**Background**

Regional civil protection services carry pumps, generators and rescue gear to places that no vehicle reaches. Their joint purchasing office is tendering for a battery-powered heavy-lift coaxial quadcopter drone: four arms with two rotors on each. Crews bring it in a van, work from whatever clearing they find, and pack up on the same spot. 120 aircraft are needed a year.

**Goals**

- Lift a 100 kg load on a sling and hover with it for 10 minutes on one charge.
- Stay under control and land with the full load if any one motor or its controller stops.
- Be unpacked, flown, given fresh batteries and packed again without tools.
- Ask no one to lift more than 20 kg alone when changing batteries.
- Have one hand-operated disconnect that cuts all drive power on the ground.
- Measure its height over the ground and detect obstacles ahead.

**Constraints**

- Mass ready to fly, without load: 120 kg at most, so that four people can lift it.
- Space over the turning rotors: 3.5 m by 3.5 m at most.
- Packed size: 1.6 m by 1.4 m, and 1.0 m high at most.
- It must not tip on ground that slopes 10 degrees, at any moment while it is being packed.
- The services' slings end in a textile eye 35 mm wide and 8 mm thick. The load point must take this eye and leave at least 350 mm free to the ground below it.
- Outdoor use in rain and dust, protected to IP55.

The designer's answer:

**Loads that follow from the brief**

1. *Mass.* I budget 94 kg ready to fly. A first sum of the pieces comes nearer 106 kg, so I work all loads at 206 kg with payload: 2,020 N, or 505 N an arm.
2. *Thrust.* Each rotor pair gives 935 N at full speed, 4 x 935 / 2,020 = 1.85 times the weight. That is the arms' load case.
3. *Landing.* I take twice the weight, 1,010 N a leg. The toe beside the foot stands 153 mm outside the leg's top and the crossbar 291 mm below it, so the bar is pulled with 1,010 x 153 / 291 = 531 N. Landed on its end, 120 mm beyond the weld, a toe sees 121 N m / 1,565 mm3 = 77 MPa. The leg's thinner tube sees more: the toe's end stands 131 mm beyond its welded top, which makes up to 132 N m / 1,155 mm3 = 114 MPa, about where welded 6061 yields. A slung load touches down first, and without it the leg sees about half of that. Drop tests must include this landing; if a leg bends, it needs the toes' 3 mm wall, which brings 84 MPa.

**Rotors that fit the clearing and the battery**

4. *Diameter 1,422 mm.* Four discs of 1.59 m2 need about 23 kW of ideal power at 2,020 N; I budget 29 kW. Power rises as diameter falls: 1.2 m rotors would take 34.4 kW and empty the 5.6 kWh on board in 9.8 minutes. For 1.6 m rotors with the same gaps between discs, the pods must move 163 mm out along the arms, and the aircraft becomes 3.59 m wide. Neighbouring discs now clear each other by about 115 mm at the closest place, where the cant of the rear pods brings one disc forward.
5. *Motors.* Direct-drive outrunners, 19 N m lasting and 40 N m peak. Hover at 1,770 rpm takes about 18 N m (29 kW / 8 / 185 rad/s, less 8 % of losses). Full speed, 2,400 rpm, takes 18 x (2,400 / 1,770)² = 33 N m. A 6204 bearing takes thrust both ways; a 6004 steadies the shaft's other end.
6. *One motor out.* The weakened arm and its opposite give 337 N each, the other two 674 N each. The hardest-worked rotors then need 18 x 337 / 253 = 24 N m, above the lasting rating and below the peak. The crew must land at once.
7. *Blades.* Glass-filled nylon, injection moulded: 1,920 a year justify the moulds. They are up to 13 mm thick for stiffness in torsion. Filled at once, that would leave voids, so a core is moulded first and the blade round it.
8. *Blade pivots.* A 370 g blade with its mass centre at 0.30 m pulls 0.37 x 0.30 x 251² = 7 kN. A 14 mm stainless sleeve carries it between a 7075 hub and a top plate.

**Arms that fold beside the body**

9. *Sideways, not down.* The hinges lie 620 mm above the ground, but a front pod reaches 717 mm beyond its hinge. Folded down it would hit the ground. The arms fold flat instead, the front pair by 130 degrees and the rear pair by 105. The rear hinges stand 85 mm further out, so the rear arms lie outside the front ones.
10. *Lock.* A front hinge sees 935 N x 0.648 m = 606 N m, less about 75 N m for the arm's own weight: 530 N m. A 42CrMo4 steel lever hooks over a roller with 7 kN and passes dead centre. This presses the halves together with 20 kN on lands 28 mm above and below the middle, which stay shut to 560 N m. An eccentric pin sets the pull, and a sprung plunger is the second catch.
11. *Tubes.* The outer tubes are carbon, 60 x 55 mm: 935 N x 0.568 m / 6,230 mm3 = 85 MPa at the socket's mouth. The root tubes are 6061, 60 x 50 mm: 62 MPa at the corner.
12. *Pods.* An extruded core clamps the tube and takes a motor above and below. Finned controller cases close its sides. The rear pods are canted 4 degrees about their tubes.

**Batteries and load in the middle**

13. *Two packs.* One battery would weigh about 33 kg, above the 20 kg limit. Two of 68.4 V and 41 Ah weigh 16.3 kg each. Hover draws 29,000 / 68.4 = 424 A, or 212 A a pack against 360 A lasting.
14. *Load path.* The sling's eye lies on an 18 mm sleeve between two hangers 40 mm apart. They pass between the packs to a beam across the frame, so the sheet cradle carries the packs and, through the guide between them, only the sideways swing of the load. At 1.85 g the beam's weakest section, at the isolator's window, sees 131 N m / 2,765 mm3 = 47 MPa. A load-rated 12 mm ball-lock pin carries the sleeve, since a sling's closed eye would go onto an M12 bolt only with tools. At 1.85 g the pin sees 12 N m / 159 mm3 = 76 MPa, with a 6 mm bore taken off for its spindle. Its balls catch behind the rear hanger; the front one and the sleeve are bored 13.2 mm, so that it slips in easily.
15. *Frame.* Box beams of 70 x 40 x 2.5 mm join at milled corner blocks, bonded and screwed. Legs of 30 mm tube are bolted under the corners. Beside each foot a toe of 30 x 3 mm tube is welded on, which touches the ground up to 470 mm from the middle; the bent foot alone stops at 350. The four toes weigh 0.5 kg.

**Power and signals**

16. Each controller has its own 100 A fuse and 10 mm2 pair, so a fault stops one motor only. All leads to the pods run inside frame and arms; 112 mm of slack serves the 104 mm that a fold draws.
17. The main plug joins both packs' plus leads to the fuse blocks. Pulled, it cuts every drive.
18. Two power boards with separate fuses and leads can each run flight controller and radio alone. The flight controller stands on four rubber buffers: 228 N/mm under 40 g gives about 380 Hz in bounce, and I estimate 140 Hz in sway, both above the rotors' 40 Hz and the blades' 80 Hz.
19. Forward and height radars hang on the front crossbar.

**How the pieces are made**

- Beams, root tubes, crossbars, toes: sawn from stock, then drilled or milled.
- Corner blocks, hinges, hubs: milled; hinges and hubs in 7075 for strength.
- Pod cores, controller cases: sawn from extruded profile and milled, so their sections must be constant.
- Stator carriers, bell caps, shafts: turned.
- Cradle, trays: laser-cut and bent 5052.
- Blades, pod caps, motor guards: injection moulded with draft, as they repeat in every pod.
- Covers: thermoformed ASA, one of each an aircraft.
- Bought: carbon tubes, motor stators and magnets, bearings, packs, plugs, radars, radio.

**Assembly and service**

1. Join beams and corners.
2. Fit the loaded trays, cradle and load beam, then the legs. The hangers are bolted up with a 12 mm bar through both, so that the load pin slides in.
3. Bond the root tubes into the corners, and the hinge bases onto the tubes.
4. Build each arm on the bench. The motors are screwed on before their bells go over them; key holes in the caps let a closed motor be changed.
5. Draw in the leads, pin the arms, and set each eccentric to 7 kN.
6. Fit propellers with matched blades, then the covers.
7. Lower the packs in, pin and plug them; the main plug goes in last.

A controller comes out with its case once the outer cap is off, two plugs are pulled and the case's four screws are out.

**Check against the brief**

- 100 kg payload: thrust 1.85 times the weight, to be tested.
- 10 minutes of hover: 4.8 of 5.6 kWh at the estimated 29 kW; to be tested.
- One motor out: enough thrust, but 24 N m against 19 N m lasting, and at 0.212 N m/A 113 A a phase against the plugs' 100 A. How long windings and plugs bear this must be worked out against the time a landing takes; control and heating to be tested.
- No tools: met for unpacking, batteries, packing and changing a sling, where levers, plungers, ball-lock pins, latched plugs and cam-buckle straps work by hand. The load pin alone holds the load, so it has to be proved with the load swinging.
- 20 kg lift: met, 16.3 kg.
- One disconnect: met, the main plug.
- Height and obstacles: to be tested, also with a load swinging below.
- 120 kg: met on the 94 kg budget and on the 106 kg sum; to be weighed.
- 3.5 m square: met, 3.14 x 2.98 m.
- Packed size: met, about 1.41 x 1.18 m with the levers open, 0.82 m high.
- 10 degree slope: estimated 19 degrees or more if one side is folded after the other, front arm first, with the packs in; to be tested. Both front arms first, with the packs out, would leave about 2 degrees on the bent feet alone. With the mass centre no higher than the arms, 620 x (tan 10° - tan 2°) = 88 mm more reach is needed at front and rear. The toes give about 115 mm, which makes it about 12 degrees. That leaves 27 mm for errors in the estimated masses, so the aircraft must be tilted in this order too.
- Sling eye and 350 mm below it: met, 40 mm of width, 11 mm over the sleeve for the eye's thickness, and 420 mm of height.
- IP55: missed by the motors as drawn; the rest to be tested. Pods are sealed, and so are the bays. The packs and the load beam's plugs stand in the rain and must be ordered to IP55, which their specification doesn't say yet. The bays drain through plugs of that rating, since open 3 mm weep holes would let in the 1 mm wire that IP55 keeps out. The motors are vented, so besides their drains they get varnished windings and sealed bearings. But their 13 mm vents and 3.5 mm drains let that wire in too: the motors must be closed and cooled through their walls, unless the buyer, still to be asked, takes resin-sealed windings instead.

Weak spots that stay open: the hinge lands have 6 % in hand at full thrust, so the lever's pull must be checked in service. The lock springs only 0.4 mm, and 0.02 mm of wear uses up those 6 %: the lands must move further apart or the pull rise. The motors have about 5 % in laden hover, gone at 29 x 19 / 18 = 30.6 kW; if the rotors take more on the bench, the motors need longer stators. I estimate that blade flutter begins at 2,850 rpm when warm and damp, 19 % above top speed; a spin test must confirm it.

design.py (build123d, millimetres) builds the pieces and their assembly, and ends with product, the parts list, where each made piece names the folder of its shop programs. Its other words: bodies: what moves as one, the first standing still; joins: how the copies of a body hold; joints: a tree, each at 0 in the pose drawn; stops: copies that meet at the end of a range; cables: drawn only; order: each copy with the way it comes from, and how far; show: about six seconds of the product at work; carries: the load of its use; yearly: how many are made in a year; spec: the ratings, loads, sizes and flows of such a product; drives: what moves each axis; tools: tool points with their payload; balances: it walks, flies, swims or balances. Part 1 of 4:

FILE: design.py
"""Heavy-lift coaxial quadcopter: four folding arms, eight folding rotors, two packs, 100 kg of payload."""

from functools import cache
from math import acos, asin, atan, atan2, comb, copysign, cos, degrees, dist, pi, radians, sin, sqrt, tan

from build123d import *


LOW, HIGH = (Align.CENTER, Align.CENTER, Align.MIN), (Align.CENTER, Align.CENTER, Align.MAX)
BOTH = (-1, 1)
PITCH = {3: 0.5, 4: 0.7, 5: 0.8, 6: 1, 8: 1.25, 10: 1.5}
LEAD_IN = 0.5
CLEAR = {3: 3.4, 4: 4.5, 5: 5.5, 6: 6.6, 8: 9}

# Frame: x across, y along with the nose at -y
MID = 620  # height of the frame's middle and of the arms
HALF_W, HALF_L = 205, 380
BEAM_H, BEAM_W, BEAM_WALL = 70, 40, 2.5
TOP, UNDER = MID + BEAM_H / 2, MID - BEAM_H / 2
ROOT, YAW, ARM = (200, 350), 33, 778  # where an arm's axis starts, its angle to x, and its length to the rotors
CORNER_BACK, SNOUT, SNOUT_NECK = 60, 45, 12
BOND_LINE = 0.4  # epoxy on every face of a tenon; beams and root tubes are drawn sections, true to 0.15
TENON_TOP, TENON_GAP = BEAM_H / 2 - BEAM_WALL - BOND_LINE, 17  # forked tenons, the leads pass between the prongs
END_TENON, SIDE_TENON = (62, HALF_L - BEAM_W + BEAM_WALL + BOND_LINE), (174, 232)  # inner corner of each tenon's tip
TENON_RADIUS = 9.5
CORNER_SEAT, CORNER_BORE = -20, 50
FACE_SCREWS = [(x, z) for x in (130, 165) for z in (-24, 24)]
COVER_SCREW, TOWER = (193, 279), (181, 250)
BAY_SLOT, MID_SLOT, SLOT_H, SLOT_R = (258, 48), 96, 40, 6  # cable slots in the side beams: middle and length, length, height, corner
STRIP_WEB, STRIP_LIP = 1.5, (2.5, 1)  # a rubber edge strip lines each slot: over the cut edge, and its lips' reach and thickness
END_SCREWS = [(121, 359), (76, 359)]  # through both flanges of an end beam into the prongs
BUNG_T, BEAM_BUNG_Y, ROOT_BUNG_X, POD_BUNG_X, BUNG_GRIP = 4, 212, -38, -11, 0.1  # rubber walls that seal round the leads and hold them

# Arms and fold hinges: x along the arm from the parting face, the fold pin at -y, the lock at +y
TUBE_D, TUBE_BORE, ROOT_BORE, SEAT_D, POD_BORE = 60, 55, 50, 60.3, 60.1  # seats are bonded in a jig, the pod is clamped
FLATS, BEVEL = 68, 18  # the eight-sided section of the fittings
BASE_L, SOCKET_L, SLEEVE_L, SLEEVE_PLAY = 85, 75, 85, 0.3
BASE_LIP, SOCKET_LIP, LIP_BORE = 12, 6, 48
LIP_EDGE = 1  # chamfered and tumbled, for the leads slide over it
SOCKET_COLLAR, BASE_PANEL, BASE_PANEL_X = (66, 5), (24, 8, 1), -70
SPIGOT_D, SPIGOT_L, SPIGOT_PLAY = 56, 3, 0.3
FOLD_Y, KNUCKLE_R, KNUCKLE_H, FOLD_LUG_H, FOLD_STOP, FOLD = -46, 11, 16, 25, 14, (130, 105)  # a front and a rear arm fold so far
FOLD_PIN_D, BUSH_D, BUSH_L, BUSH_FLANGE = 10, 12, 12, 18
HEEL_REACH, HEEL_AT, HEEL_R = 16, -110, 6.5  # the fork stands out beside the fold pin, so that its floor stops the folded arm
# The halves butt only on the fold pin's side of BUTT_Y, above and below the spigot. The hook's 7 kN so puts 13 kN on the pin, which leaves it no play, and 20 kN on the two
# lands, 28 mm from the middle: they stay shut to 560 N m, and full thrust brings 530. Lever, pins and bushes spring 0.4 mm, and that keeps the pull up as they bed in.
BUTT_Y, BUTT_RAMP, BUTT_RELIEF = -12, 4, 0.6
LOCK_Y, LEVER_X, CATCH_X, PLUNGER_X = 43, -12, 12, 62
LOCK_LUG_R, LOCK_LUG_H, LEVER_T, LEVER_GAP, LOCK_PIN_D = 10, 22.5, 14, 7.2, 8
CATCH_D, CATCH_JOURNALS, CATCH_THROW, CATCH_SLACK, PAST_CENTRE = 10, (12, 8), 0.8, 30, 0.6  # the catch pin is an eccentric with 1.2 mm of draw left, half of which sets the pull
ROLLER_D, ROLLER_L = 16, 14  # the hook rolls over the catch pin, so that 150 N from a palm at the lever's tip closes it
CATCH_THREAD, CATCH_FLATS = 9.5, (10, 4.5)
CATCH_NUT, CATCH_FLANGE = (6, 10, 5.7, 7.3), (14.2, 1.1)  # DIN 6927: thread, flats, hexagon and height, and a flange that bears on the lug round the journal's hole
LEVER_EYE, LEVER_L, LEVER_OPEN = 8.5, 106, 60
RAIL_L, RAIL_RADIUS, FORK_Y, FORK_H, FORK_RADIUS = 40, 7.5, -33, 17.1, 3.3
CORNER_SCREW_X, BASE_SCREW_X, SOCKET_SCREW_X, BEVEL_SCREW_Y = 30, -52, (22, 64), 20.5  # the socket's screws stand on its four bevels
LINER_D, LINER_BORE, LINER_L = 54.8, 44, 66
PLUNGER_SEAT, PLUNGER_THREAD, PLUNGER_TRAVEL, PLUNGER_SLOT_W = 16.5, 8.5, 4, 5
LEVER_RAMP_Y, LEVER_RAMP, RAMP_ANGLE = -12, 5, 30  # a cone in each face lifts the plunger as the lever closes
# For transport a strap goes round each folded arm, just behind its pod, and round the leg at the other end of that side, and draws the arm onto its stop.
# It has 280 mm of leverage or more: 0.5 g in a van puts 135 N on it, and 100 N at the pod 230 N. In flight the four are rolled up and buckled on the rear crossbar.
STRAP, STRAP_TURNS, STRAP_PITCH, STRAP_BUCKLE, STRAP_X = (25, 1500, 1.2), 12, 1.3, (31, 36, 9), [15 + 34 * k for k in range(4)]

# Pods: x along the arm from the rotor axis, z along it
POD_X, CORE_W, CORE_H, CORE_PLATE, CORE_WEB = (-82, 62), 84, 110, 9, 7
CORE_RING, RING_END, TUBE_END, CORE_SHOULDER = 68, 0, -5, 56  # the tube ends on a shoulder
CLOCK_BORE, CLOCK_PAD, CLOCK_AT = 5.2, 12, (18, 54)  # two screws through ring and tube into the liner fix the thrust line
CORE_RIB, LUG_H, SLIT = (28, 40), 12, 3
PINCH_SCREWS, KEY_WAY = [(-64, 36), (-48, 36)], 9.5
CAP_SCREWS = [(y, z) for y in (-34, 34) for z in (-47.5, 47.5)]
CASE_SCREWS = [(x, z) for x in (-32, 34) for z in (-47, 47)]
LEAD_X, LEAD_PITCH, LEAD_D, LEAD_SLOT = 52, 7, 5.5, 9  # where the phase leads rise into a motor
CASE_OUT, CASE_SIDE, CASE_LAND, CASE_FLOOR = 64, 42, 47, 52.5
CASE_POCKET, CASE_MID, PANEL = (132, 80), -10, (126, 66)
SCALLOP, SCALLOP_X = (92, 14, 1), -3  # a sunk band along each bevel
FIN_X, FIN_PITCH, FIN_GAP, FINS, FIN_FLOOR = -20, 6.5, 4, 9, 56
LABEL, LENS_X, LENS, LENS_T, LENS_SCREW_Z = (-46, 34, 46), 45, (17, 54), 3, 20
BUMPER, BUMPER_Z = (30, 8, 5), 28
DRIVER, DRIVER_T, BOSS_D, BOSS_H = (130, 78), 2, 7, 2
PHASE_X, PHASE_PITCH = -27, 23  # the middle one of the bridge's three cells
DRIVER_SCREWS = [*[(PHASE_X + s * PHASE_PITCH / 2, z) for s in BOTH for z in (-4.5, 35)], (PHASE_X - PHASE_PITCH / 2, -35), (47.6, -18.6), (47.6, 18.6)]
PAD, PAD_AT = (68, 31, 2.5), (PHASE_X, 15.5)  # under the switches, squeezed by a fifth
CAN_D, CAN_H, CAN_X, CAN_PITCH = 12.5, 40, (16.6, 29.7, 42.8), 15.5  # the link's capacitors stand in the room beyond the tube's end; the last row leaves two screws free
CANS = [(x, k * CAN_PITCH) for x in CAN_X[:2] for k in range(-2, 3)] + [(CAN_X[2], s * z) for z in (6.6, 2 * CAN_PITCH) for s in BOTH]
CAN_PAD_X = 27.5  # a second pad leads their heat into the case
POD_SOCKET, POD_NOSE, POD_PLUG_H, CONTACT_PITCH, CONTACT_HOLE = (34, 12, 4), (31, 9, 10), 18, 11, 4.2
POD_SOCKET_X, POD_SOCKET_Z = 58, 19  # the phases' socket at +z and the supply's at -z, just behind the outer cap
PLUG_PLAY, LATCH = 0.15, (6, 0.6)  # of all plugs; width and catch of a latch's barb
CAP_H, CAP_WALL, CAP_NOTCH, CAP_COLLAR, CAP_SEAT = 7, 2.5, 7, 12, 5
CAP_W = CORE_W + 2 * CAP_WALL  # its rim lies on the ends of both cases
COLLAR_SEAL = (72, 59.5, 7)  # foam round the tube, squeezed by a third between core and cap
REAR_CANT = 4

# Motors: z from the seat on the pod
MOTOR_D, RING_BORE, RING_Z, BELL_TOP, BELL_UNDER = 148, 142, (28, 71), 78, 67
STATOR_D, STATOR_BORE, STACK_Z, SLOTS, POLES, AIR_GAP, END_TURNS = 134, 90, (31, 61), 36, 42, 0.5, 5
TOOTH_W, YOKE_R, SHOE_R = 4.4, 49.5, 65
PILOT_D, PILOT_L, NECK_D, SHOULDER_D, CARRIER_TOP = 50, 2, 88, 95, 62
MOUNT_CIRCLE, POCKET_R, POCKET_FLOOR, SPOKE = 70, (27, 42), 6, 5
SHAFT_D, SHAFT_HEAD, SHAFT_Z, SHAFT_THREAD = 20, 26, (4, 77.5), 17
LOW_BEARING, LOW_BEARING_Z, TOP_BEARING, TOP_BEARING_Z = (42, 12, 27), 7, (47, 14, 28.6), 44  # outside, width, inner ring
WAVE_H, CIRCLIP_T, GROOVE_D, GROOVE_W, CARRIER_LIP = 2, 1.75, 49.5, 1.85, 35
GUARD_D, GUARD_FOOT, GUARD_KNEE, GUARD_TOP, GUARD_WALL = 146, 116, 19, 27, 2
NECK_H = GUARD_WALL + 0.4  # the carrier stands on metal alone; the guard lies under its shoulder in sealant
DRAIN_D, GUARD_DRAIN_Y = 3.5, 51.5  # rain that falls through the bell's vents runs off outside the pod
VENT_R, VENTS, VENT_ARC, BELL_CROWN, BELL_BOSS = (40, 53), 6, 34, 112, 28
BELL_RECESS_R, BELL_RECESS = (39.5, 55), 1.5  # the vents lie in a sunk ring round the hub
KEY_HOLE = 12  # two vents reach in under the hub, so that the four screws and their key go into a closed motor

# Propellers
HUB_PILOT, HUB_PILOT_L, HUB_D, HUB_DISC, HUB_BAR, HUB_W = 30, 5, 78, 6, 14, 44
HUB_SEAT = HUB_PILOT + 0.04
BLADE_FOLD = 107  # each way, until the root meets the hub's post
HUB_SCREWS = [(x, y) for x in (-14, 14) for y in (-28, 28)]
PIVOT_X, POST, POST_RADIUS, POST_BORE, PLATE_T, PLATE_SCREW_X = 45, (44, 40), 3, 15, 7, 14
PLATE_RECESS, PIVOT_HOLE = (30, 1.5), 8.5
EYE_D, EYE_T, EYE_SLEEVE, WASHER_T = 42, 14, 14, 1
SLEEVE_HEAD, SLEEVE_SPIGOT, SLEEVE_THREAD = (17, 3), 3, 16  # the blade's 7 kN lies on a plain pin that is fitted in hub and plate, not on a thread
SLEEVE_D, SLEEVE_SEAT, HEAD_ROOM = EYE_SLEEVE + 0.04, EYE_SLEEVE + 0.1, 19
GAP_Z = BELL_TOP + HUB_BAR  # the blade's room in the hub starts here
EYE_PLAY = 0.3  # an O-ring under the lower washer takes it up and sets the blade's friction to about 2 N m
FRICTION_RING, RING_GROOVE = (33, 2.5), (3.4, 1.6)  # bore and cord; width and depth
GAP_H = EYE_T + 2 * WASHER_T + EYE_PLAY
BLADE = [  # from the pivot, leading edge, trailing edge, thickness, pitch angle, rise, and where and how full the tail is
    (10, 15, -15, 13, 0, 0, (0.95, 0.35)), (28, 17, -17, 12.6, 3, -0.2, (0.9, 0.35)), (50, 22, -23, 12.8, 12, 0, (0.7, 0.3)), (80, 32, -37, 13, 19, 0, (0.55, 0.2)),
    (115, 39, -49, 13, 21, 0, (0.55, 0.1)), (170, 41, -50, 12.7, 19, 1, (0.55, 0)), (250, 40, -47, 12.1, 16.5, 3.5, (0.55, 0)), (340, 38, -42, 10.9, 14.5, 7, (0.55, 0)),
    (425, 34, -37, 9.4, 12.5, 10, (0.55, 0)), (510, 29, -31, 7.5, 11, 14, (0.55, 0)), (580, 25, -27, 6, 10, 17.5, (0.55, 0)), (627, 20, -24, 4.5, 9.5, 20, (0.55, 0)),
    (655, 13, -21, 2.8, 9, 21.5, (0.55, 0)), (666, 4, -17, 2, 9, 22, (0.55, 0))]
BLADE_CAMBER, BLADE_EDGE, BLADE_NOSE = 0.035, 0.8, (1.125, 0.64)  # the nose's fullness, and what a fuller tail takes from it so that the thickness holds
GATE_PAD, GATE_Z = (4, 4), 0.35  # behind the eye
# So thick a section would hold voids if it were filled at once: a first shot of the same nylon makes a core, and the second the blade round it
SHOT_ROWS, SHOT_SHARE, SHOT_SPAN, SHOT_EYE = BLADE[:11], 0.36, (0.17, 0.4, 0.7), (34, 5)  # its share of the thickness, and of the way from nose to tail
SHOT_PIPS, PIP_R = [BLADE[k] for k in (2, 4, 6, 8, 9)], (1.7, 1.3)  # they hold the core in the middle of the second mould, and end flush, in the same colour
ROTOR_POSE = [(122, 1, -1), (115, -2, 1), (58, 0, 0), (68, -1, 1), (59, 4, -5), (85, 0, 0), (105, 11, -11), (86, 3, -3)]

# Landing gear
LEG_D, LEG_WALL, LEG_BEND, LEG_LEAN, LEG_AT = 30, 2, 60, 14.5, -20
FOOT_Y, KNEE_Y, KNEE_Z, CROSS_Z = 250, 145, 103, 290
LEG_PLATE, LEG_PLATE_T = (52, 66), 8
LEG_SCREWS = [(x, y) for x in (-19, 19) for y in (-26.5, 26.5)]
STUB_D, STUB_BORE, STUB_X, STUB_BOLTS = 28, 20.25, (9, 60), (28, 50)
TOE_BORE, TOE_Y, TOE_GAP = 24, (275, 470), 0.1  # a straight tube outside each foot, from its flat part to beyond its bend
CROSS_D, CROSS_WALL, CROSS_END = 20, 1.5, 20
RADAR, ALTIMETER, ALTIMETER_X = (68, 70, 28), (72, 46, 18), -100
CLAMP, CLAMP_SCREW_Y, CLAMP_GAP = (26, 42, 23), 16, 0.5

# Battery bay and load beam
PACK, PACK_Y, PACK_END, PACK_SOLE, PACK_EAR_X, EAR_T = (254, 183, 242), 131.5, 30, 3, 182, 8
SHEET_T, SHEET_R = 2, 3
CRADLE_W, CRADLE_L, CRADLE_Z, CRADLE_END, CRADLE_FLANGE, CRADLE_NOTCH = 160, 227, 455, 78, (198, 200), 4  # half width and half length leave a pack 1 mm
CRADLE_SCREW_Y = (60, 185)
NUT_BAR = (14, 388, 6)  # a tapped steel strip inside each side beam takes all screws of the bay
PACK_PAD, PACK_PAD_T = (230, 150), 2
PACK_PIN_D, PACK_PIN_GRIP, EAR_HOLE = 6, 20, 8  # a ball-lock pin holds each ear down
GUIDE, GUIDE_FOOT, GUIDE_SLOT, GUIDE_BOLTS = (48, 81, 40), (80, 5), (32, 49), [(x, y) for x in (-32, 32) for y in (-28, 28)]  # both packs' inner stop, and the hangers' bearing
BUFFER_HOLE, BUFFER_Z = 8, 40
PACK_Z = CRADLE_Z + SHEET_T + PACK_PAD_T
BRIDGE_W, BRIDGE_H, BRIDGE_WALL, BRIDGE_SCREW = 40, 50, 3, (PACK_EAR_X, 9)
BRIDGE_Z = TOP + SHEET_T
SOCKET_X, SOCKET_WINDOW, SOCKET_SCREW, SOCKET_FLANGE, SOCKET_NOSE, PLUG_H = -60, (44, 32), 30, 5, (46, 36, 12), 32  # the isolator
INLET_X, INLET_WINDOW, INLET_SCREW, INLET_NOSE = (40, 88), (28, 28), 19.5, (28, 32, 12)  # each pack has a plug of its own
SIGNAL_AT, SIGNAL_HOLE, SIGNAL_SCREW, SIGNAL_NOSE, SIGNAL_PLUG, SIGNAL_PITCH = 129, 12, 11.5, (13, 10, 10), (16, 13, 26), 20
HANGER_W, HANGER_T, HANGER_BOLT_X, LOAD_Z, LOAD_EYE, LOAD_SLEEVE = 46, 4, 11, 435, 15, (18, 13.2)
LOAD_PIN_D, LOAD_PIN_GRIP = 12, 50  # a ball-lock pin, so that a sling's closed eye is changed without tools
FUSE_X, FUSE_D, FUSE_L, FORWARD_Y = 118, 10, 36, -20  # an in-line holder on each power board's lead, left and right
FUSE_FOOT, FUSE_POST = (30, 12, 2), (14, 3)  # its stand-off clip, stuck under the load beam
HANGER_SLEEVE = (12, 8.4)  # keeps the hangers' bolts from crushing the beam

# Equipment bays and covers: y away from the middle
BULKHEAD_Y = 231
COVER_T, COVER_RIM, GASKET_T, GASKET_W, POST_H, SEAL_T, SEAL_SQUEEZE = 2.5, 9.8, 4, 7, 10, 1, 0.2
COVER_SEAT = POST_H + COVER_T - COVER_RIM  # on its posts the cover's edge squeezes the foam by a third
COVER_PLAN = [(164, BULKHEAD_Y - 0.5), (166, 208), (HALF_W, 208), (HALF_W, 321), (169, HALF_L + 0.5)]
TOWER_R, TOWER_FOOT, TOWER_H, TOWER_TURN = (22, 16.5), 33, 65, 20
WELL_R, WELL_L, WELL_DRAFT = 7, 30, 35  # the flatter rear cover has two more screws along its far edge
VENT_AT, VENT_TILT, VENT_D = (0, 305, 57.5), 9, 8
CONTROLLER, CONTROLLER_PITCH, CONTROLLER_Y, MOUNT_D, MOUNT_H = (72, 72), 60, 286, 15, 15
MOUNT_THREAD, SHIM_T = 4, 0.8
ARM_PLUG, SUPPLY_PLUGS, RADIO_PLUG, RADAR_PLUG, PACKS_PLUG = (30, 11), [(19, -30), (-3, -30)], (-12, -30), (10, 30), (-10, 30)  # on the flight controller
POWER_INLET, POWER_OUTLETS = (24, -3), [(-24, -7), (-24, 7)]  # to the flight controller, and to the radio
POWER, POWER_PITCH, POWER_X, POWER_APART, STANDOFF_H = (60, 46), (52, 38), 71, 48, 8  # two alike, side by side
RADIO, RADIO_X, RADIO_PITCH, BOARD_T = (48, 70, 22), -68, 50, 1.6
BUSBAR, BUSBAR_Y, INSULATOR_H, INSULATOR_PITCH = (38, 100, 4), 287, 40, 86  # the minus bar, raised over the fuses
LUG_X, LUG_Y, LUG_T = 10, [17 * k for k in range(-2, 3)], 2  # a row for the feed, then one for each motor of that side
FEED_LUG, LEAD_LUG = (14, 28, 12), (11, 22, 7.5)  # palm, length, barrel
FUSE_BLOCK, FUSE_BLOCK_X, FUSE_BLOCK_PITCH, BLOCK_RAIL = (46, 88, 18), 52, 68, 3
MOTOR_FUSE, FUSE_PITCH, FUSE_TAB = (14, 12, 6), 30, 1
WEEP_D, WEEPS = 8, [(s * 116, y) for s in BOTH for y in (245, 332)]  # what water gets in runs out through a drain plug
CLINCH_HOLE = 8.7  # for an M6 self-clinching nut under each lug


def facing(point, normal):
    """A place whose z axis is the normal of the face there."""
    return Plane(point, z_dir=normal).location


def tapped(d, depth):
    """Blind threads at the current locations, drilled on past the tap."""
    Cylinder(d / 2, depth, align=HIGH, mode=Mode.SUBTRACT)
    Cylinder(core_drill(d) / 2, depth + 3 * PITCH[d], align=HIGH, mode=Mode.SUBTRACT)


def drilled(d, depth):
    Cylinder(d / 2, depth, align=HIGH, mode=Mode.SUBTRACT)


def seat(d, depth, edge=LEAD_IN):
    """A bore with a lead-in."""
    drilled(d, depth)
    Cone(d / 2, d / 2 + edge, edge, align=HIGH, mode=Mode.SUBTRACT)


def core_drill(d):
    return round(d - PITCH[d] + 0.01, 1)


def polar(r, angle, centre=(0, 0)):
    return centre[0] + r * cos(radians(angle)), centre[1] + r * sin(radians(angle))


def corners_near(sketch, points):
    return [sketch.vertices().sort_by_distance((*p, 0))[0] for p in points]


def turned(profile):
    """A solid of revolution about z from (radius, z) corners."""
    with BuildPart() as solid:
        with BuildSketch(Plane.XZ):
            Polygon(*profile, align=None)
        revolve(axis=Axis.Z)
    return solid.part


def ring(outer, bore, height, edge=0):
    with BuildPart() as solid:
        Cylinder(outer / 2, height, align=LOW)
        Cylinder(bore / 2, height, align=LOW, mode=Mode.SUBTRACT)
        if edge:
            chamfer(solid.edges().filter_by(GeomType.CIRCLE), edge)
    return solid.part


def anticlockwise(points):
    area = sum(a[0] * b[1] - a[1] * b[0] for a, b in zip(points, [*points[1:], points[0]]))
    return list(points) if area > 0 else list(points)[::-1]


def outline(*points, mode=Mode.ADD):
    return Polygon(*anticlockwise(points), align=None, mode=mode)


def mirrored(half):
    """A whole outline from its half at +x."""
    return [*half, *[(-x, y) for x, y in reversed(half)]]


# ---------------------------------------------------------------- frame

def on_corner(x, y, z=0):
    """A point of the body's rear right corner, in the corner block's own coordinates."""
    return Vector(x - ROOT[0], y - ROOT[1], z).rotate(Axis.Z, -YAW)


def mitre_x(y):
    """Where the end beam meets the corner block's flank."""
    return ROOT[0] + (y - ROOT[1]) / tan(radians(YAW)) - FLATS / 2 / sin(radians(YAW))


def mitre_y(x):
    """Where the side beam meets the other flank."""
    return ROOT[1] + (x - ROOT[0]) * tan(radians(YAW)) - FLATS / 2 / cos(radians(YAW))


TENON_X, TENON_Y = HALF_W - BEAM_WALL - BOND_LINE, HALF_L - BEAM_WALL - BOND_LINE
OCTAGON = mirrored([(FLATS / 2 - BEVEL, -FLATS / 2), (FLATS / 2, BEVEL - FLATS / 2), (FLATS / 2, FLATS / 2 - BEVEL), (FLATS / 2 - BEVEL, FLATS / 2)])
CORNER_LEG_HOLES = [facing((LEG_AT + x, y, s * BEAM_H / 2), (0, 0, s)) for s in BOTH for x, y in LEG_SCREWS]
CORNER_PRONG_HOLES = [facing(on_corner(*p, s * TENON_TOP), (0, 0, s)) for s in BOTH for p in (COVER_SCREW, TOWER, *END_SCREWS)]
CORNER_FACE_HOLES = [facing(on_corner(x, TENON_Y, z), Vector(0, 1, 0).rotate(Axis.Z, -YAW)) for x, z in FACE_SCREWS]


def side_holes(*places):
    return [facing((x, s * FLATS / 2, 0), (0, s, 0)) for x in places for s in BOTH]


def make_corner_block():
    """The same either way up, so that one piece serves all four corners."""
    flat = lambda x, y: tuple(on_corner(x, y))[:2]
    roots = [flat(mitre_x(TENON_Y), TENON_Y), flat(TENON_X, mitre_y(TENON_X))]
    back_end = (-CORNER_BACK, (END_TENON[1] - ROOT[1] + CORNER_BACK * sin(radians(YAW))) / cos(radians(YAW)))
    back_side = (-CORNER_BACK, (ROOT[0] - SIDE_TENON[0] - CORNER_BACK * cos(radians(YAW))) / sin(radians(YAW)))
    tips = [flat(END_TENON[0], TENON_Y), flat(*END_TENON), flat(*SIDE_TENON), flat(TENON_X, SIDE_TENON[1])]
    with BuildPart() as block:
        with BuildSketch() as tenons:
            outline(roots[0], *tips[:2], back_end, back_side, *tips[2:], roots[1])
            fillet(corners_near(tenons, [back_end, back_side]), TENON_RADIUS)
            chamfer(corners_near(tenons, tips), 2.5)
            with Locations(*[(x, y + s * TENON_RADIUS) for (x, y), s in zip(roots, (1, -1))]):
                Circle(TENON_RADIUS, mode=Mode.SUBTRACT)  # reliefs for the beams' mitred tips
        extrude(amount=TENON_TOP, both=True)
        with BuildSketch(Plane.YZ):
            with Locations((-FLATS / 2 - 60, 0)):
                RectangleRounded(120, 2 * TENON_GAP, TENON_RADIUS)
            with Locations((FLATS / 2 + 60, 0)):
                Rectangle(120, 2 * TENON_GAP)
        extrude(amount=130, both=True, mode=Mode.SUBTRACT)
        with Locations((-CORNER_BACK, 0, 0)):
            Box(CORNER_BACK + SNOUT_NECK, FLATS, BEAM_H, align=(Align.MIN, Align.CENTER, Align.CENTER))
        with BuildSketch(Plane.YZ.offset(SNOUT_NECK)):
            outline(*OCTAGON)
        extrude(amount=SNOUT - SNOUT_NECK)
        with Locations(facing((SNOUT, 0, 0), (1, 0, 0))):
            seat(SEAT_D, SNOUT - CORNER_SEAT)
            drilled(CORNER_BORE, SNOUT + CORNER_BACK + 40)
        with Locations(*CORNER_LEG_HOLES, *CORNER_FACE_HOLES):
            tapped(5, 11)
        with Locations(*CORNER_PRONG_HOLES):
            drilled(5, TENON_TOP)
        with Locations(*side_holes(CORNER_SCREW_X)):
            drilled(CLEAR[5], 10)
    return block.part


SIDE_BEAM_X, END_BEAM_Y = HALF_W - BEAM_W / 2, HALF_L - BEAM_W / 2
SIDE_BEAM_CLEAR = [facing((x - SIDE_BEAM_X, e * y, s * BEAM_H / 2), (0, 0, s)) for x, y in (COVER_SCREW, TOWER) for e in BOTH for s in BOTH]
BAY_SCREWS, PACK_PINS = [[(PACK_EAR_X, e * y) for y in places for e in BOTH] for places in ((*CRADLE_SCREW_Y, BRIDGE_SCREW[1]), [PACK_Y])]
SIDE_BEAM_CLEAR += [Pos(x - SIDE_BEAM_X, y, BEAM_H / 2) for x, y in BAY_SCREWS] + [facing((0, 0, -BEAM_H / 2), (0, 0, -1))]  # the last is a drain
SIDE_BEAM_PIN_HOLES = [Pos(x - SIDE_BEAM_X, y, BEAM_H / 2) for x, y in PACK_PINS]
SIDE_BEAM_SLOTS = [(0, MID_SLOT), *[(e * BAY_SLOT[0], BAY_SLOT[1]) for e in BOTH]]
END_BEAM_CLEAR = [facing((s * x, BEAM_W / 2, z), (0, 1, 0)) for s in BOTH for x, z in FACE_SCREWS]
END_BEAM_FLANGE_HOLES = [facing((s * x, y - END_BEAM_Y, e * BEAM_H / 2), (0, 0, e)) for s in BOTH for e in BOTH for x, y in END_SCREWS]


def beam_slots():
    with BuildSketch(Plane.YZ.offset(-BEAM_W / 2)) as slots:
        for y, length in SIDE_BEAM_SLOTS:
            with Locations((y, 0)):
                RectangleRounded(length, SLOT_H, SLOT_R)
    return slots.sketch


def edge_strip(length):
    """A channel that runs round a slot; z = 0 in the middle of the wall."""
    with BuildPart() as strip:
        for grow, half, mode in ((STRIP_LIP[0], BEAM_WALL / 2 + STRIP_LIP[1], Mode.ADD), (-STRIP_WEB, BEAM_WALL / 2 + STRIP_LIP[1], Mode.SUBTRACT)):
            with BuildSketch():
                RectangleRounded(length + 2 * grow, SLOT_H + 2 * grow, SLOT_R + grow)
            extrude(amount=half, both=True, mode=mode)
        with BuildSketch():
            Rectangle(2 * length, 2 * SLOT_H)
            RectangleRounded(length, SLOT_H, SLOT_R, mode=Mode.SUBTRACT)
        extrude(amount=BEAM_WALL / 2, both=True, mode=Mode.SUBTRACT)
    return strip.part


def make_side_beam():
    inner, outer = mitre_y(HALF_W - BEAM_W), mitre_y(HALF_W)
    with BuildPart() as beam:
        with BuildSketch():
            outline((-BEAM_W / 2, -inner), (BEAM_W / 2, -outer), (BEAM_W / 2, outer), (-BEAM_W / 2, inner))
        extrude(amount=BEAM_H / 2, both=True)
        Box(BEAM_W - 2 * BEAM_WALL, 2 * HALF_L, BEAM_H - 2 * BEAM_WALL, mode=Mode.SUBTRACT)
        extrude(beam_slots(), amount=BEAM_WALL, mode=Mode.SUBTRACT)
        with Locations(*SIDE_BEAM_CLEAR):
            drilled(CLEAR[5], BEAM_WALL)
        with Locations(*SIDE_BEAM_PIN_HOLES):
            drilled(EAR_HOLE, BEAM_WALL)
    return beam.part


def make_end_beam():
    with BuildPart() as beam:
        with BuildSketch():
            outline(*mirrored([(mitre_x(HALF_L - BEAM_W), -BEAM_W / 2), (mitre_x(HALF_L), BEAM_W / 2)]))
        extrude(amount=BEAM_H / 2, both=True)
        Box(2 * HALF_W, BEAM_W - 2 * BEAM_WALL, BEAM_H - 2 * BEAM_WALL, mode=Mode.SUBTRACT)
        with Locations(*END_BEAM_CLEAR, *END_BEAM_FLANGE_HOLES):
            drilled(CLEAR[5], BEAM_WALL)
    return beam.part


NUT_BAR_HOLES, NUT_BAR_PIN_HOLES = [[Pos(0, y, NUT_BAR[2]) for _, y in places] for places in (BAY_SCREWS, PACK_PINS)]


def make_nut_bar():
    with BuildPart() as bar:
        with BuildSketch():
            RectangleRounded(*NUT_BAR[:2], 3)
        extrude(amount=NUT_BAR[2])
        with Locations(*NUT_BAR_HOLES):
            drilled(5, NUT_BAR[2])
        with Locations(*NUT_BAR_PIN_HOLES):
            drilled(PACK_PIN_D + 0.1, NUT_BAR[2])
    return bar.part


# ---------------------------------------------------------------- arms

def parting(rear):
    """How far along the arm it folds."""
    return SNOUT + BASE_L + rear * SLEEVE_L


BASE_HOLES = [*side_holes(BASE_SCREW_X), side_holes(BASE_PANEL_X)[0]]  # the third lies opposite the sunk panel


def root_holes(rear):
    return side_holes(CORNER_SCREW_X, *[SNOUT + SLEEVE_L / 2] * rear) + [Pos(parting(rear), 0, 0) * hole for hole in BASE_HOLES]


def root_span(rear):
    return CORNER_SEAT + 0.5, parting(rear) - BASE_LIP - 0.5


def root_tube(rear):
    start, end = root_span(rear)
    with BuildPart() as tube:
        with BuildSketch(Plane.YZ.offset(start)):
            Circle(TUBE_D / 2)
            Circle(ROOT_BORE / 2, mode=Mode.SUBTRACT)
        extrude(amount=end - start)
        with Locations(*root_holes(rear)):
            drilled(5, 12)
    return tube.part


def make_front_root_tube():
    return root_tube(False)


def make_rear_root_tube():
    return root_tube(True)


def sleeve_section():
    with BuildSketch() as section:
        outline(*OCTAGON)
        Circle(TUBE_D / 2 + 0.2, mode=Mode.SUBTRACT)
    return section.sketch


def make_root_sleeve():
    with BuildPart() as sleeve:
        extrude(Plane.YZ * sleeve_section(), amount=SLEEVE_L / 2 - SLEEVE_PLAY, both=True)
        with Locations(*side_holes(0)):
            drilled(CLEAR[5], 10)
    return sleeve.part


def hinge_section(fold_h):
    """Across the arm: the eight-sided body, the lock's two rails at +y and the fold's rail at -y."""
    edge = 2 * FLATS / 2 - BEVEL  # a bevel is the line y + z = edge
    with BuildSketch() as section:
        outline(*OCTAGON)
        with Locations((FLATS / 2, 0)):
            Rectangle(FLATS - 20, 2 * LOCK_LUG_H)
        with Locations((FOLD_Y, 0)):
            Rectangle(FLATS - 20, 2 * fold_h)
        roots = [(edge - LOCK_LUG_H, s * LOCK_LUG_H) for s in BOTH] + [(fold_h - edge, s * fold_h) for s in BOTH]
        fillet(corners_near(section, roots), RAIL_RADIUS)
        with Locations((FLATS, 0)):
            Rectangle(FLATS, 2 * LEVER_GAP, mode=Mode.SUBTRACT)
    return section.sketch


PIN_PRESS, PIN_SLIP = LOCK_PIN_D - 0.03, LOCK_PIN_D + 0.1
BASE_PIN_HOLES = {PIN_PRESS: Pos(LEVER_X, LOCK_Y, LOCK_LUG_H), FOLD_PIN_D + 0.02: Pos(0, FOLD_Y, FOLD_LUG_H)}
CATCH_AT = polar(CATCH_THROW, 90 - CATCH_SLACK, (CATCH_X, LOCK_Y + PAST_CENTRE))  # its journals
CATCH_HOLE, BUSH_HOLE = Pos(*CATCH_AT, LOCK_LUG_H), Pos(0, FOLD_Y, KNUCKLE_H)
PLUNGER_HOLES = [facing((PLUNGER_X, LOCK_Y, s * PLUNGER_SEAT), (0, 0, s)) for s in BOTH]
SOCKET_SCREWS = [facing((x, s * BEVEL_SCREW_Y, e * (FLATS - BEVEL - BEVEL_SCREW_Y)), (0, s, e)) for x in SOCKET_SCREW_X for s in BOTH for e in BOTH]
SOCKET_END, HEEL = SOCKET_L + SOCKET_COLLAR[1], polar(HEEL_REACH, HEEL_AT, (0, FOLD_Y))


def base_panel():
    with BuildSketch(Plane.XZ.offset(-FLATS / 2)) as panel:
        with Locations((BASE_PANEL_X, 0)):
            SlotOverall(*BASE_PANEL[:2])
    return panel.sketch


def make_hinge_base():
    flank, lock_top, pivot = FLATS / 2, LOCK_Y + LOCK_LUG_R, (0, FOLD_Y)
    roots = [(6 - RAIL_L, s * flank) for s in BOTH]
    back = degrees(atan2(roots[0][1] - HEEL[1], roots[0][0] - HEEL[0]) + acos(HEEL_R / dist(roots[0], HEEL)))  # where the lug's two tangents touch the heel
    front = HEEL_AT + degrees(acos((KNUCKLE_R - HEEL_R) / HEEL_REACH))
    with BuildPart() as base:
        with BuildSketch(Plane.YZ.offset(-RAIL_L)):
            add(hinge_section(FOLD_LUG_H))
        extrude(amount=RAIL_L + KNUCKLE_R)
        with BuildSketch() as plan:
            outline((-RAIL_L, -flank), roots[0], polar(HEEL_R, back, HEEL), polar(HEEL_R, front, HEEL), polar(KNUCKLE_R, front, pivot), pivot,
                    (0, BUTT_Y), (-BUTT_RELIEF, BUTT_Y + BUTT_RAMP), (-BUTT_RELIEF, lock_top), (LEVER_X - 8, lock_top), roots[1], (-RAIL_L, flank))
            fillet(corners_near(plan, [(-BUTT_RELIEF, lock_top), (LEVER_X - 8, lock_top)]), 8)
            fillet(corners_near(plan, roots), TENON_RADIUS)
            fillet(corners_near(plan, [(-BUTT_RELIEF, BUTT_Y + BUTT_RAMP)]), 25)
            with Locations(pivot):
                Circle(KNUCKLE_R)
            with Locations(HEEL):
                Circle(HEEL_R)
        extrude(amount=flank, both=True, mode=Mode.INTERSECT)
        with BuildSketch(Plane.YZ.offset(-FOLD_STOP)):  # the fork; its floor stops the fold
            with Locations((FORK_Y - 20, 0)):
                RectangleRounded(40, 2 * FORK_H, FORK_RADIUS)
        extrude(amount=30, mode=Mode.SUBTRACT)
        with BuildSketch(Plane.YZ.offset(-BASE_L)):
            outline(*OCTAGON)
        extrude(amount=BASE_L - RAIL_L)
        with Locations(facing((-BASE_L, 0, 0), (-1, 0, 0))):
            seat(SEAT_D, BASE_L - BASE_LIP)
            drilled(LIP_BORE, BASE_L)
        with Locations(facing((0, 0, 0), (1, 0, 0))):
            seat(SPIGOT_D + SPIGOT_PLAY, SPIGOT_L + 0.5, LIP_EDGE)
        with Locations(facing((-SPIGOT_L - 0.5, 0, 0), (1, 0, 0))):
            seat(LIP_BORE, BASE_LIP, LIP_EDGE)
        extrude(base_panel(), amount=BASE_PANEL[2], mode=Mode.SUBTRACT)
        for d, place in BASE_PIN_HOLES.items():
            with Locations(place):
                seat(d, FLATS)
        with Locations(*BASE_HOLES):
            drilled(CLEAR[5], 10)
    return base.part


def folding_socket(fold):
    flank, lock_top = FLATS / 2, LOCK_Y + LOCK_LUG_R
    foot = polar(FOLD_STOP, fold - 180, (0, FOLD_Y))  # the knuckle's flank lands on the fork's floor when folded
    toe = polar(18, fold - 90, foot)
    heel = polar((-flank - toe[1]) / sin(radians(55)), 55, toe)
    waist = [(CATCH_X + 13, flank), (PLUNGER_X - 13, flank)]
    with BuildPart() as socket:
        with BuildSketch(Plane.YZ.offset(-KNUCKLE_R)):
            add(hinge_section(KNUCKLE_H))
        extrude(amount=SOCKET_L + KNUCKLE_R)
        with BuildSketch() as plan:
            outline((0, FOLD_Y), polar(KNUCKLE_R, fold - 180 - degrees(acos(KNUCKLE_R / FOLD_STOP)), (0, FOLD_Y)), foot, toe, heel, (SOCKET_L, -flank), (SOCKET_L, lock_top), (PLUNGER_X - 9, lock_top),
                    waist[1], waist[0], (CATCH_X + 9, lock_top), (0, lock_top))
            fillet(corners_near(plan, [heel, *waist]), 7.5)
            fillet(corners_near(plan, [(SOCKET_L, lock_top), (PLUNGER_X - 9, lock_top), (CATCH_X + 9, lock_top), (0, lock_top)]), 6)
            with Locations((0, FOLD_Y)):
                Circle(KNUCKLE_R)
        extrude(amount=flank, both=True, mode=Mode.INTERSECT)
        for s in BOTH:
            with Locations((waist[0][0] + 10, flank, s * (PLUNGER_SEAT + 10))):
                Box(SOCKET_L, 30, 20, align=(Align.MIN, Align.MIN, Align.CENTER), mode=Mode.SUBTRACT)  # the plunger's lugs are lower than the lock's
        with Locations(facing((-SPIGOT_L, 0, 0), (-1, 0, 0))):
            Cylinder(SPIGOT_D / 2, SPIGOT_L, align=HIGH)
            seat(LIP_BORE, SOCKET_L, LIP_EDGE)
        with Locations(facing((SOCKET_END, 0, 0), (1, 0, 0))):
            Cylinder(SOCKET_COLLAR[0] / 2, SOCKET_COLLAR[1], align=HIGH)
            seat(SEAT_D, SOCKET_END - SOCKET_LIP)
        with Locations(BUSH_HOLE):
            seat(BUSH_D, FLATS)
        with Locations(CATCH_HOLE):
            seat(CATCH_JOURNALS[0], LOCK_LUG_H)
            drilled(CATCH_JOURNALS[1], FLATS)
        with Locations(*PLUNGER_HOLES):
            drilled(8, PLUNGER_SEAT)
        with Locations(*SOCKET_SCREWS):
            drilled(CLEAR[5], 12)
    return socket.part


def make_hinge_socket():
    return folding_socket(FOLD[0])


def make_rear_hinge_socket():
    return folding_socket(FOLD[1])


LEVER_RAMPS = [facing((PLUNGER_X - LEVER_X, LEVER_RAMP_Y, s * LEVER_T / 2), (0, 0, s)) for s in BOTH]
PLUNGER_SLOT_X = PLUNGER_X - LEVER_X - CATCH_THROW * sin(radians(CATCH_SLACK))  # under the plunger when the eccentric is at half its travel


def plunger_slot():
    with BuildSketch() as slot:  # the eccentric draws the lever along the arm, and the plunger finds the slot at every setting
        with Locations((PLUNGER_SLOT_X, 0)):
            SlotCenterToCenter(2 * CATCH_THROW, PLUNGER_SLOT_W)
    return slot.sketch


def make_lock_lever():
    """About its pin. The hook's face draws the halves together, and the lever lands on the socket's flank just past dead centre."""
    catch, r, flank = CATCH_X - LEVER_X, ROLLER_D / 2, FLATS / 2 - LOCK_Y
    throat = CATCH_AT[1] - LOCK_Y + r + 0.5
    heel_r, heel_at = 2, 11  # the heel meets the hinge's flank when the lever is open
    heel = polar(heel_at, 180 + degrees(asin((-flank - heel_r) / heel_at)) - LEVER_OPEN)
    with BuildPart() as lever:
        with BuildSketch() as plan:
            back = [(4, 18), (catch + 8, 23), (catch + 38, 6), (LEVER_L, 6), (LEVER_L + 8, 11), (LEVER_L + 10, 6), (LEVER_L, -3), (LEVER_L - 10, flank)]
            outline((0, -LEVER_EYE), (8, -LEVER_EYE), (catch - 11, throat), (catch + r, throat), (catch + r, flank), *reversed(back), polar(heel_r, 120, heel), heel)
            fillet(corners_near(plan, [(catch - 11, throat), (catch + r, throat)]), 4)
            fillet(corners_near(plan, [(catch + r, flank), (LEVER_L + 8, 11), (LEVER_L + 10, 6)]), 2)
            fillet(corners_near(plan, [(8, -LEVER_EYE), *back[:4], *back[6:]]), 6)
            Circle(LEVER_EYE)
            with Locations(Pos(heel[0] / 2, heel[1] / 2) * Rot(0, 0, degrees(atan(heel[1] / heel[0])))):
                SlotCenterToCenter(heel_at, 2 * heel_r)
            fillet(corners_near(plan, [(-LEVER_EYE, 1)]), 3.5)
        extrude(amount=LEVER_T / 2, both=True)
        with Locations((0, 0, LEVER_T / 2)):
            seat(PIN_SLIP, LEVER_T)
        extrude(plunger_slot(), amount=LEVER_T / 2, both=True, mode=Mode.SUBTRACT)
        with Locations(*LEVER_RAMPS):
            Cone(0, LEVER_RAMP / tan(radians(RAMP_ANGLE)), LEVER_RAMP, align=HIGH, mode=Mode.SUBTRACT)
    return lever.part


def make_catch_roller():
    return ring(ROLLER_D, BUSH_D, ROLLER_L)


CATCH_SHANKS = [d / 2 - 0.03 for d in CATCH_JOURNALS]
CATCH_FOOT, CATCH_NECK, CATCH_TOP = -LOCK_LUG_H - CATCH_THREAD, 2.5 - LOCK_LUG_H, LOCK_LUG_H + CATCH_FLATS[1]  # the M6 thread runs out inside the lug
CATCH_LINE = [(2.3, CATCH_FOOT), (3, CATCH_FOOT + 0.7), (3, CATCH_NECK), (CATCH_SHANKS[1], CATCH_NECK + 1), (CATCH_SHANKS[1], -LEVER_GAP)]


def make_catch_pin():
    """About its journals. A spanner turns it by the flats; the nut draws the eccentric's shoulder onto the lug and locks it."""
    with BuildPart() as pin:
        add(turned([(0, CATCH_FOOT), *CATCH_LINE, (0, -LEVER_GAP)]))
        with Locations((0, -CATCH_THROW, 0)):
            Cylinder(CATCH_D / 2 - 0.015, 2 * LEVER_GAP)
        with Locations((0, 0, LEVER_GAP)):
            Cylinder(CATCH_SHANKS[0], CATCH_TOP - LEVER_GAP, align=LOW)
        with Locations(*[(s * CATCH_FLATS[0], 0, LOCK_LUG_H) for s in BOTH]):
            Box(CATCH_FLATS[0], FLATS, FLATS, align=LOW, mode=Mode.SUBTRACT)
    return pin.part


SOCKET_LINER_AT, POD_LINER_AT = [Pos(x, 0, 0) * Rot(0, 90, 0) for x in (SOCKET_LIP, TUBE_END - LINER_L)]
CLOCK_HOLES = [facing((TUBE_END - LINER_L + x, -CORE_RING / 2, 0), (0, -1, 0)) for x in CLOCK_AT]
SOCKET_LINER_HOLES, POD_LINER_HOLES = [[at.inverse() * hole for hole in holes] for at, holes in ((SOCKET_LINER_AT, SOCKET_SCREWS), (POD_LINER_AT, CLOCK_HOLES))]


def tube_liner(holes):
    with BuildPart() as liner:  # keeps the carbon tube from being crushed
        add(ring(LINER_D, LINER_BORE, LINER_L, LEAD_IN))
        with Locations(*holes):
            drilled(5, 17)
    return liner.part


def make_socket_liner():
    return tube_liner(SOCKET_LINER_HOLES)


def make_pod_liner():
    return tube_liner(POD_LINER_HOLES)


def arm_tube(rear, cant):
    """The holes at its far end set the pod's cant."""
    with BuildPart() as tube:
        with BuildSketch(Plane.YZ.offset(SOCKET_LIP)):
            Circle(TUBE_D / 2)
            Circle(TUBE_BORE / 2, mode=Mode.SUBTRACT)
        extrude(amount=arm_tube_length(rear))
        with Locations(*SOCKET_SCREWS):
            drilled(CLEAR[5], 12)
        with Locations(*[Pos(ARM - parting(rear), 0, 0) * Rot(cant, 0, 0) * hole for hole in CLOCK_HOLES]):
            drilled(CLOCK_BORE, 10)
    return tube.part


def arm_tube_length(rear):
    return ARM + TUBE_END - parting(rear) - SOCKET_LIP


def make_front_arm_tube():
    return arm_tube(False, 0)


def make_rear_left_arm_tube():
    return arm_tube(True, REAR_CANT)


def make_rear_right_arm_tube():
    return arm_tube(True, -REAR_CANT)


# ---------------------------------------------------------------- pods

MOUNT_SCREWS = [polar(MOUNT_CIRCLE / 2, 45 + 90 * k) for k in range(4)]
CORE_MOUNT_HOLES = [facing((x, y, s * CORE_H / 2), (0, 0, s)) for s in BOTH for x, y in MOUNT_SCREWS]
CORE_CAP_HOLES = [facing((x, y, z), (s, 0, 0)) for x, s in zip(POD_X, BOTH) for y, z in CAP_SCREWS]
CORE_CASE_HOLES = [facing((x, s * CORE_W / 2, z), (0, s, 0)) for s in BOTH for x, z in CASE_SCREWS]

def core_section():
    """The extruded section: two motor plates, a web, and the tube's ring with a lug for the clamp."""
    inside = CORE_H / 2 - CORE_PLATE
    with BuildSketch() as section:
        Rectangle(CORE_W, CORE_H)
        Rectangle(2 * CORE_RIB[0], 2 * inside, mode=Mode.SUBTRACT)
        Rectangle(CORE_W, 2 * CORE_RIB[1], mode=Mode.SUBTRACT)
        Rectangle(CORE_WEB, CORE_H)
        Circle(CORE_RING / 2)
        Rectangle(CORE_RING / 2, CLOCK_PAD, align=(Align.MAX, Align.CENTER))
        Rectangle(CORE_W / 2, 2 * LUG_H, align=(Align.MIN, Align.CENTER))
        fillet(section.vertices().filter_by(lambda v: CLOCK_PAD / 2 + 1 < abs(v.Y) < CORE_H / 2 and abs(v.X) < CORE_RING / 2), 2)
        Rectangle(CORE_W, SLIT, align=(Align.MIN, Align.CENTER), mode=Mode.SUBTRACT)
    return section.sketch


CORE_PILOTS = [facing((0, 0, s * CORE_H / 2), (0, 0, s)) for s in BOTH]
CORE_PILOT_D, CORE_MOUTH = PILOT_D + 0.04, facing((POD_X[0], 0, 0), (-1, 0, 0))
PINCH_HOLES = [Pos(x, y, CORE_H / 2) for x, y in PINCH_SCREWS]


def lead_slot(width):
    with BuildSketch() as slot:
        with Locations((LEAD_X, 0)):
            SlotCenterToCenter(2 * LEAD_PITCH, width, rotation=90)
    return slot.sketch


def make_pod_core():
    with BuildPart() as core:
        with BuildSketch(Plane.YZ.offset(POD_X[0])):
            add(core_section())
        extrude(amount=POD_X[1] - POD_X[0])
        with Locations(CORE_MOUTH):
            seat(POD_BORE, TUBE_END - POD_X[0])
            drilled(CORE_SHOULDER, RING_END + TENON_RADIUS - POD_X[0])
        with Locations(*CLOCK_HOLES):
            drilled(CLOCK_BORE, 10)
        with BuildSketch(Plane.XZ):  # room for the leads and capacitors beyond the tube's end
            with Locations((RING_END + 50, 0)):
                RectangleRounded(100, 2 * CORE_RIB[1] - 1, TENON_RADIUS)
        extrude(amount=CORE_W, both=True, mode=Mode.SUBTRACT)
        with Locations(*CORE_PILOTS):
            seat(CORE_PILOT_D, PILOT_L + 1)
        extrude(lead_slot(LEAD_SLOT), amount=CORE_H, both=True, mode=Mode.SUBTRACT)
        with Locations(*PINCH_HOLES):
            drilled(KEY_WAY, CORE_H / 2 - LUG_H)  # lets the key reach the clamp
            drilled(CLEAR[5], CORE_H / 2)
            drilled(5, CORE_H / 2 + LUG_H + 8)
        with Locations(*CORE_MOUNT_HOLES):
            drilled(6, CORE_H / 2 - CORE_RIB[1])
        with Locations(*CORE_CAP_HOLES, *CORE_CASE_HOLES):
            tapped(4, 8.5)
    return core.part


CASE_SECTION = [(y, s * z) for s, rows in ((1, 1), (-1, -1)) for y, z in [(CORE_W / 2, CORE_H / 2), (CASE_LAND, CORE_H / 2), (CASE_OUT, CASE_SIDE)][::rows]]
BOARD_SEAT = CASE_FLOOR - BOSS_H
CASE_BOARD_HOLES = [facing((CASE_MID + x, BOARD_SEAT, z), (0, -1, 0)) for x, z in DRIVER_SCREWS]
LENS_SEAT, PANEL_FACE, CASE_SCREW_SEAT = CASE_OUT - LENS_T, CASE_OUT - 1.5, CASE_LAND
CASE_SCREW_HOLES = [facing((x, CASE_OUT, z), (0, 1, 0)) for x, z in CASE_SCREWS]
CASE_LAMP, *CASE_LENS_HOLES = [facing((LENS_X, LENS_SEAT, z), (0, 1, 0)) for z in (0, -LENS_SCREW_Z, LENS_SCREW_Z)]


def across(y):
    """A sketch plane at y whose x and y are the pod's x and z; it extrudes toward -y."""
    return Plane.XZ.offset(-y)


def case_room():
    with BuildSketch(across(BOARD_SEAT)) as room:
        with Locations((CASE_MID, 0)):
            RectangleRounded(*CASE_POCKET, 5.5)
    return room.sketch


def case_floor():
    """All but the bosses that the board stands on; those near a wall grow out of it."""
    wall = CASE_POCKET[1] / 2
    beside = [(CASE_MID + x, copysign(wall, z)) for x, z in DRIVER_SCREWS if wall - abs(z) < BOSS_D]
    with BuildSketch() as floor:
        with Locations((CASE_MID, 0)):
            RectangleRounded(*CASE_POCKET, 5.5)
            with Locations(*DRIVER_SCREWS):
                Circle(BOSS_D / 2, mode=Mode.SUBTRACT)
        with Locations(*beside):
            Rectangle(BOSS_D, 2 * (wall - DRIVER_SCREWS[1][1]), mode=Mode.SUBTRACT)
        fillet(corners_near(floor, [(x + s * BOSS_D / 2, z) for x, z in beside for s in BOTH]), 3.5)
    return across(CASE_FLOOR) * floor.sketch


BEVEL_SLOPE = degrees(atan((CORE_H / 2 - CASE_SIDE) / (CASE_OUT - CASE_LAND)))


def case_scallop(s):
    """On the bevel at +z or -z."""
    middle = (SCALLOP_X, (CASE_LAND + CASE_OUT) / 2, s * (CORE_H / 2 + CASE_SIDE) / 2)
    with BuildSketch(Plane(middle, (1, 0, 0), (0, sin(radians(BEVEL_SLOPE)), s * cos(radians(BEVEL_SLOPE))))) as band:
        SlotOverall(*SCALLOP[:2])
    return band.sketch


def case_panel():
    with BuildSketch(across(CASE_OUT)) as panel:
        with Locations((CASE_MID + 3, 0)):
            RectangleRounded(*PANEL, 7)
        with Locations((LABEL[0], 0)):
            RectangleRounded(*LABEL[1:], 3, mode=Mode.SUBTRACT)
    return panel.sketch


def case_fin_gaps():
    with BuildSketch(across(CASE_OUT)) as gaps:
        with Locations(*[(FIN_X + k * FIN_PITCH, 0) for k in range(FINS)]):
            SlotOverall(PANEL[1] - 2, FIN_GAP, rotation=90)
    return gaps.sketch


def case_lens_seat():
    with BuildSketch(across(CASE_OUT)) as lens_seat:
        with Locations((LENS_X, 0)):
            RectangleRounded(LENS[0] + 0.6, LENS[1] + 0.6, 6.3)
    return lens_seat.sketch


def make_controller_case():
    with BuildPart() as case:
        with BuildSketch(Plane.YZ.offset(POD_X[0])):
            outline(*CASE_SECTION)
        extrude(amount=POD_X[1] - POD_X[0])
        extrude(case_room(), amount=CASE_OUT, mode=Mode.SUBTRACT)
        extrude(case_floor(), amount=BOSS_H, mode=Mode.SUBTRACT)
        for s in BOTH:
            extrude(case_scallop(s), amount=-SCALLOP[2], mode=Mode.SUBTRACT)
        extrude(case_panel(), amount=CASE_OUT - PANEL_FACE, mode=Mode.SUBTRACT)
        extrude(case_fin_gaps(), amount=CASE_OUT - FIN_FLOOR, mode=Mode.SUBTRACT)
        extrude(case_lens_seat(), amount=LENS_T, mode=Mode.SUBTRACT)
        with Locations(*CASE_SCREW_HOLES):
            drilled(8, CASE_OUT - CASE_SCREW_SEAT)
            drilled(CLEAR[4], CASE_OUT)
        with Locations(CASE_LAMP):
            drilled(6, CASE_OUT)  # the status lamp shines through
        with Locations(*CASE_LENS_HOLES):
            tapped(3, 4.5)
        with Locations(*CASE_BOARD_HOLES):
            tapped(3, 7)
    return case.part


def make_lamp_lens():
    with BuildPart() as lens:
        with BuildSketch():
            RectangleRounded(*LENS, 6)
            with Locations((0, LENS_SCREW_Z)):
                Circle(CLEAR[3] / 2, mode=Mode.SUBTRACT)
        extrude(amount=LENS_T)
    return lens.part


def make_pod_bumper():
    with BuildPart() as bumper:
        with BuildSketch():
            RectangleRounded(*BUMPER[:2], 3)
        extrude(amount=BUMPER[2])
        fillet(bumper.edges().group_by(Axis.Z)[-1], 2.5)
    return bumper.part


def make_thermal_pad():
    with BuildPart() as pad:
        with BuildSketch():
            RectangleRounded(*PAD[:2], 2)
        extrude(amount=PAD[2])
    return pad.part


def board(size, holes, d, thickness):
    with BuildPart() as laminate:
        with BuildSketch():
            RectangleRounded(*size, 5)
            with Locations(*holes):
                Circle(d / 2, mode=Mode.SUBTRACT)
        extrude(amount=thickness)
    return laminate.part


CONTACTS = {side: [(POD_SOCKET_X, side * (POD_SOCKET_Z + k * CONTACT_PITCH)) for k in (-1, 0, 1)] for side in BOTH}


def make_motor_controller_board():
    with BuildPart() as laminate:
        add(board(DRIVER, DRIVER_SCREWS, 3.2, DRIVER_T))
        with Locations(*[(x, y, DRIVER_T) for x, y in CONTACTS[1] + CONTACTS[-1][:2]]):
            drilled(CONTACT_HOLE, DRIVER_T)
    return laminate.part


def make_link_capacitor():
    with BuildPart() as can:
        Cylinder(CAN_D / 2, CAN_H, align=LOW)
        chamfer(can.edges().group_by(Axis.Z)[-1], 1)
    return can.part


def nose_plan(size, key, play=0):
    with BuildSketch() as plan:
        Rectangle(size[0] + 2 * play, size[1] + 2 * play)
        chamfer(corners_near(plan, [(key * size[0] / 2, size[1] / 2)]), size[1] / 3)
    return plan.sketch


def nose(size, key):
    """What a plug goes over, from z = 0. The cut corner, at +x or -x, keys it, and the ramped barb at -y latches it."""
    side = -size[1] / 2
    with BuildPart() as solid:
        extrude(nose_plan(size, key), amount=size[2])
        with BuildSketch(Plane.YZ):
            outline((side, 2), (side - PLUG_PLAY - LATCH[1], 2), (side, 5))
        extrude(amount=LATCH[0] / 2, both=True)
    return solid.part


def plug_shell(body, size, key):
    """It stands on the socket's flange at z = 0. Its latch is a tongue between two slits, with a window for the barb and a lip for the thumb."""
    side = -size[1] / 2 - PLUG_PLAY
    with BuildPart() as shell:
        with BuildSketch():
            RectangleRounded(*body[:2], body[1] / 8)
        extrude(amount=body[2])
        fillet(shell.edges().group_by(Axis.Z)[-1], body[1] / 12)
        extrude(nose_plan(size, key, PLUG_PLAY), amount=size[2] + PLUG_PLAY, mode=Mode.SUBTRACT)
        for x, width, foot, top in ((0, LATCH[0] + 0.4, 1.9, 5.5), *[(s * (LATCH[0] / 2 + 2), 0.8, 0, size[2]) for s in BOTH]):
            with Locations((x, side, foot)):
                Box(width, body[1], top - foot, align=(Align.CENTER, Align.MAX, Align.MIN), mode=Mode.SUBTRACT)
        with Locations((0, -body[1] / 2, 0.6)):
            Box(LATCH[0], 1, 1.2, align=(Align.CENTER, Align.MAX, Align.MIN))
    return shell.part


def pod_socket(key):
    with BuildPart() as socket:
        Box(*POD_SOCKET, align=LOW)
        with Locations((0, 0, POD_SOCKET[2])):
            add(nose(POD_NOSE, key))
    return socket.part


def make_phase_socket():
    return pod_socket(1)


def make_supply_socket():
    return pod_socket(-1)


def make_phase_plug():
    return plug_shell((*POD_SOCKET[:2], POD_PLUG_H), POD_NOSE, 1)


def make_supply_plug():
    return plug_shell((*POD_SOCKET[:2], POD_PLUG_H), POD_NOSE, -1)


def cap_plan(inset, notch):
    w, h = CAP_W / 2 - inset, CORE_H / 2 - inset
    half = [(12 + inset / 4, notch - h), (24 + inset / 4, -h), (w, -h), (w, h), (24 + inset / 4, h), (12 + inset / 4, h - notch)]
    with BuildSketch() as plan:
        outline(*mirrored(half))
        fillet(plan.vertices(), 6 - inset)
    return plan.sketch
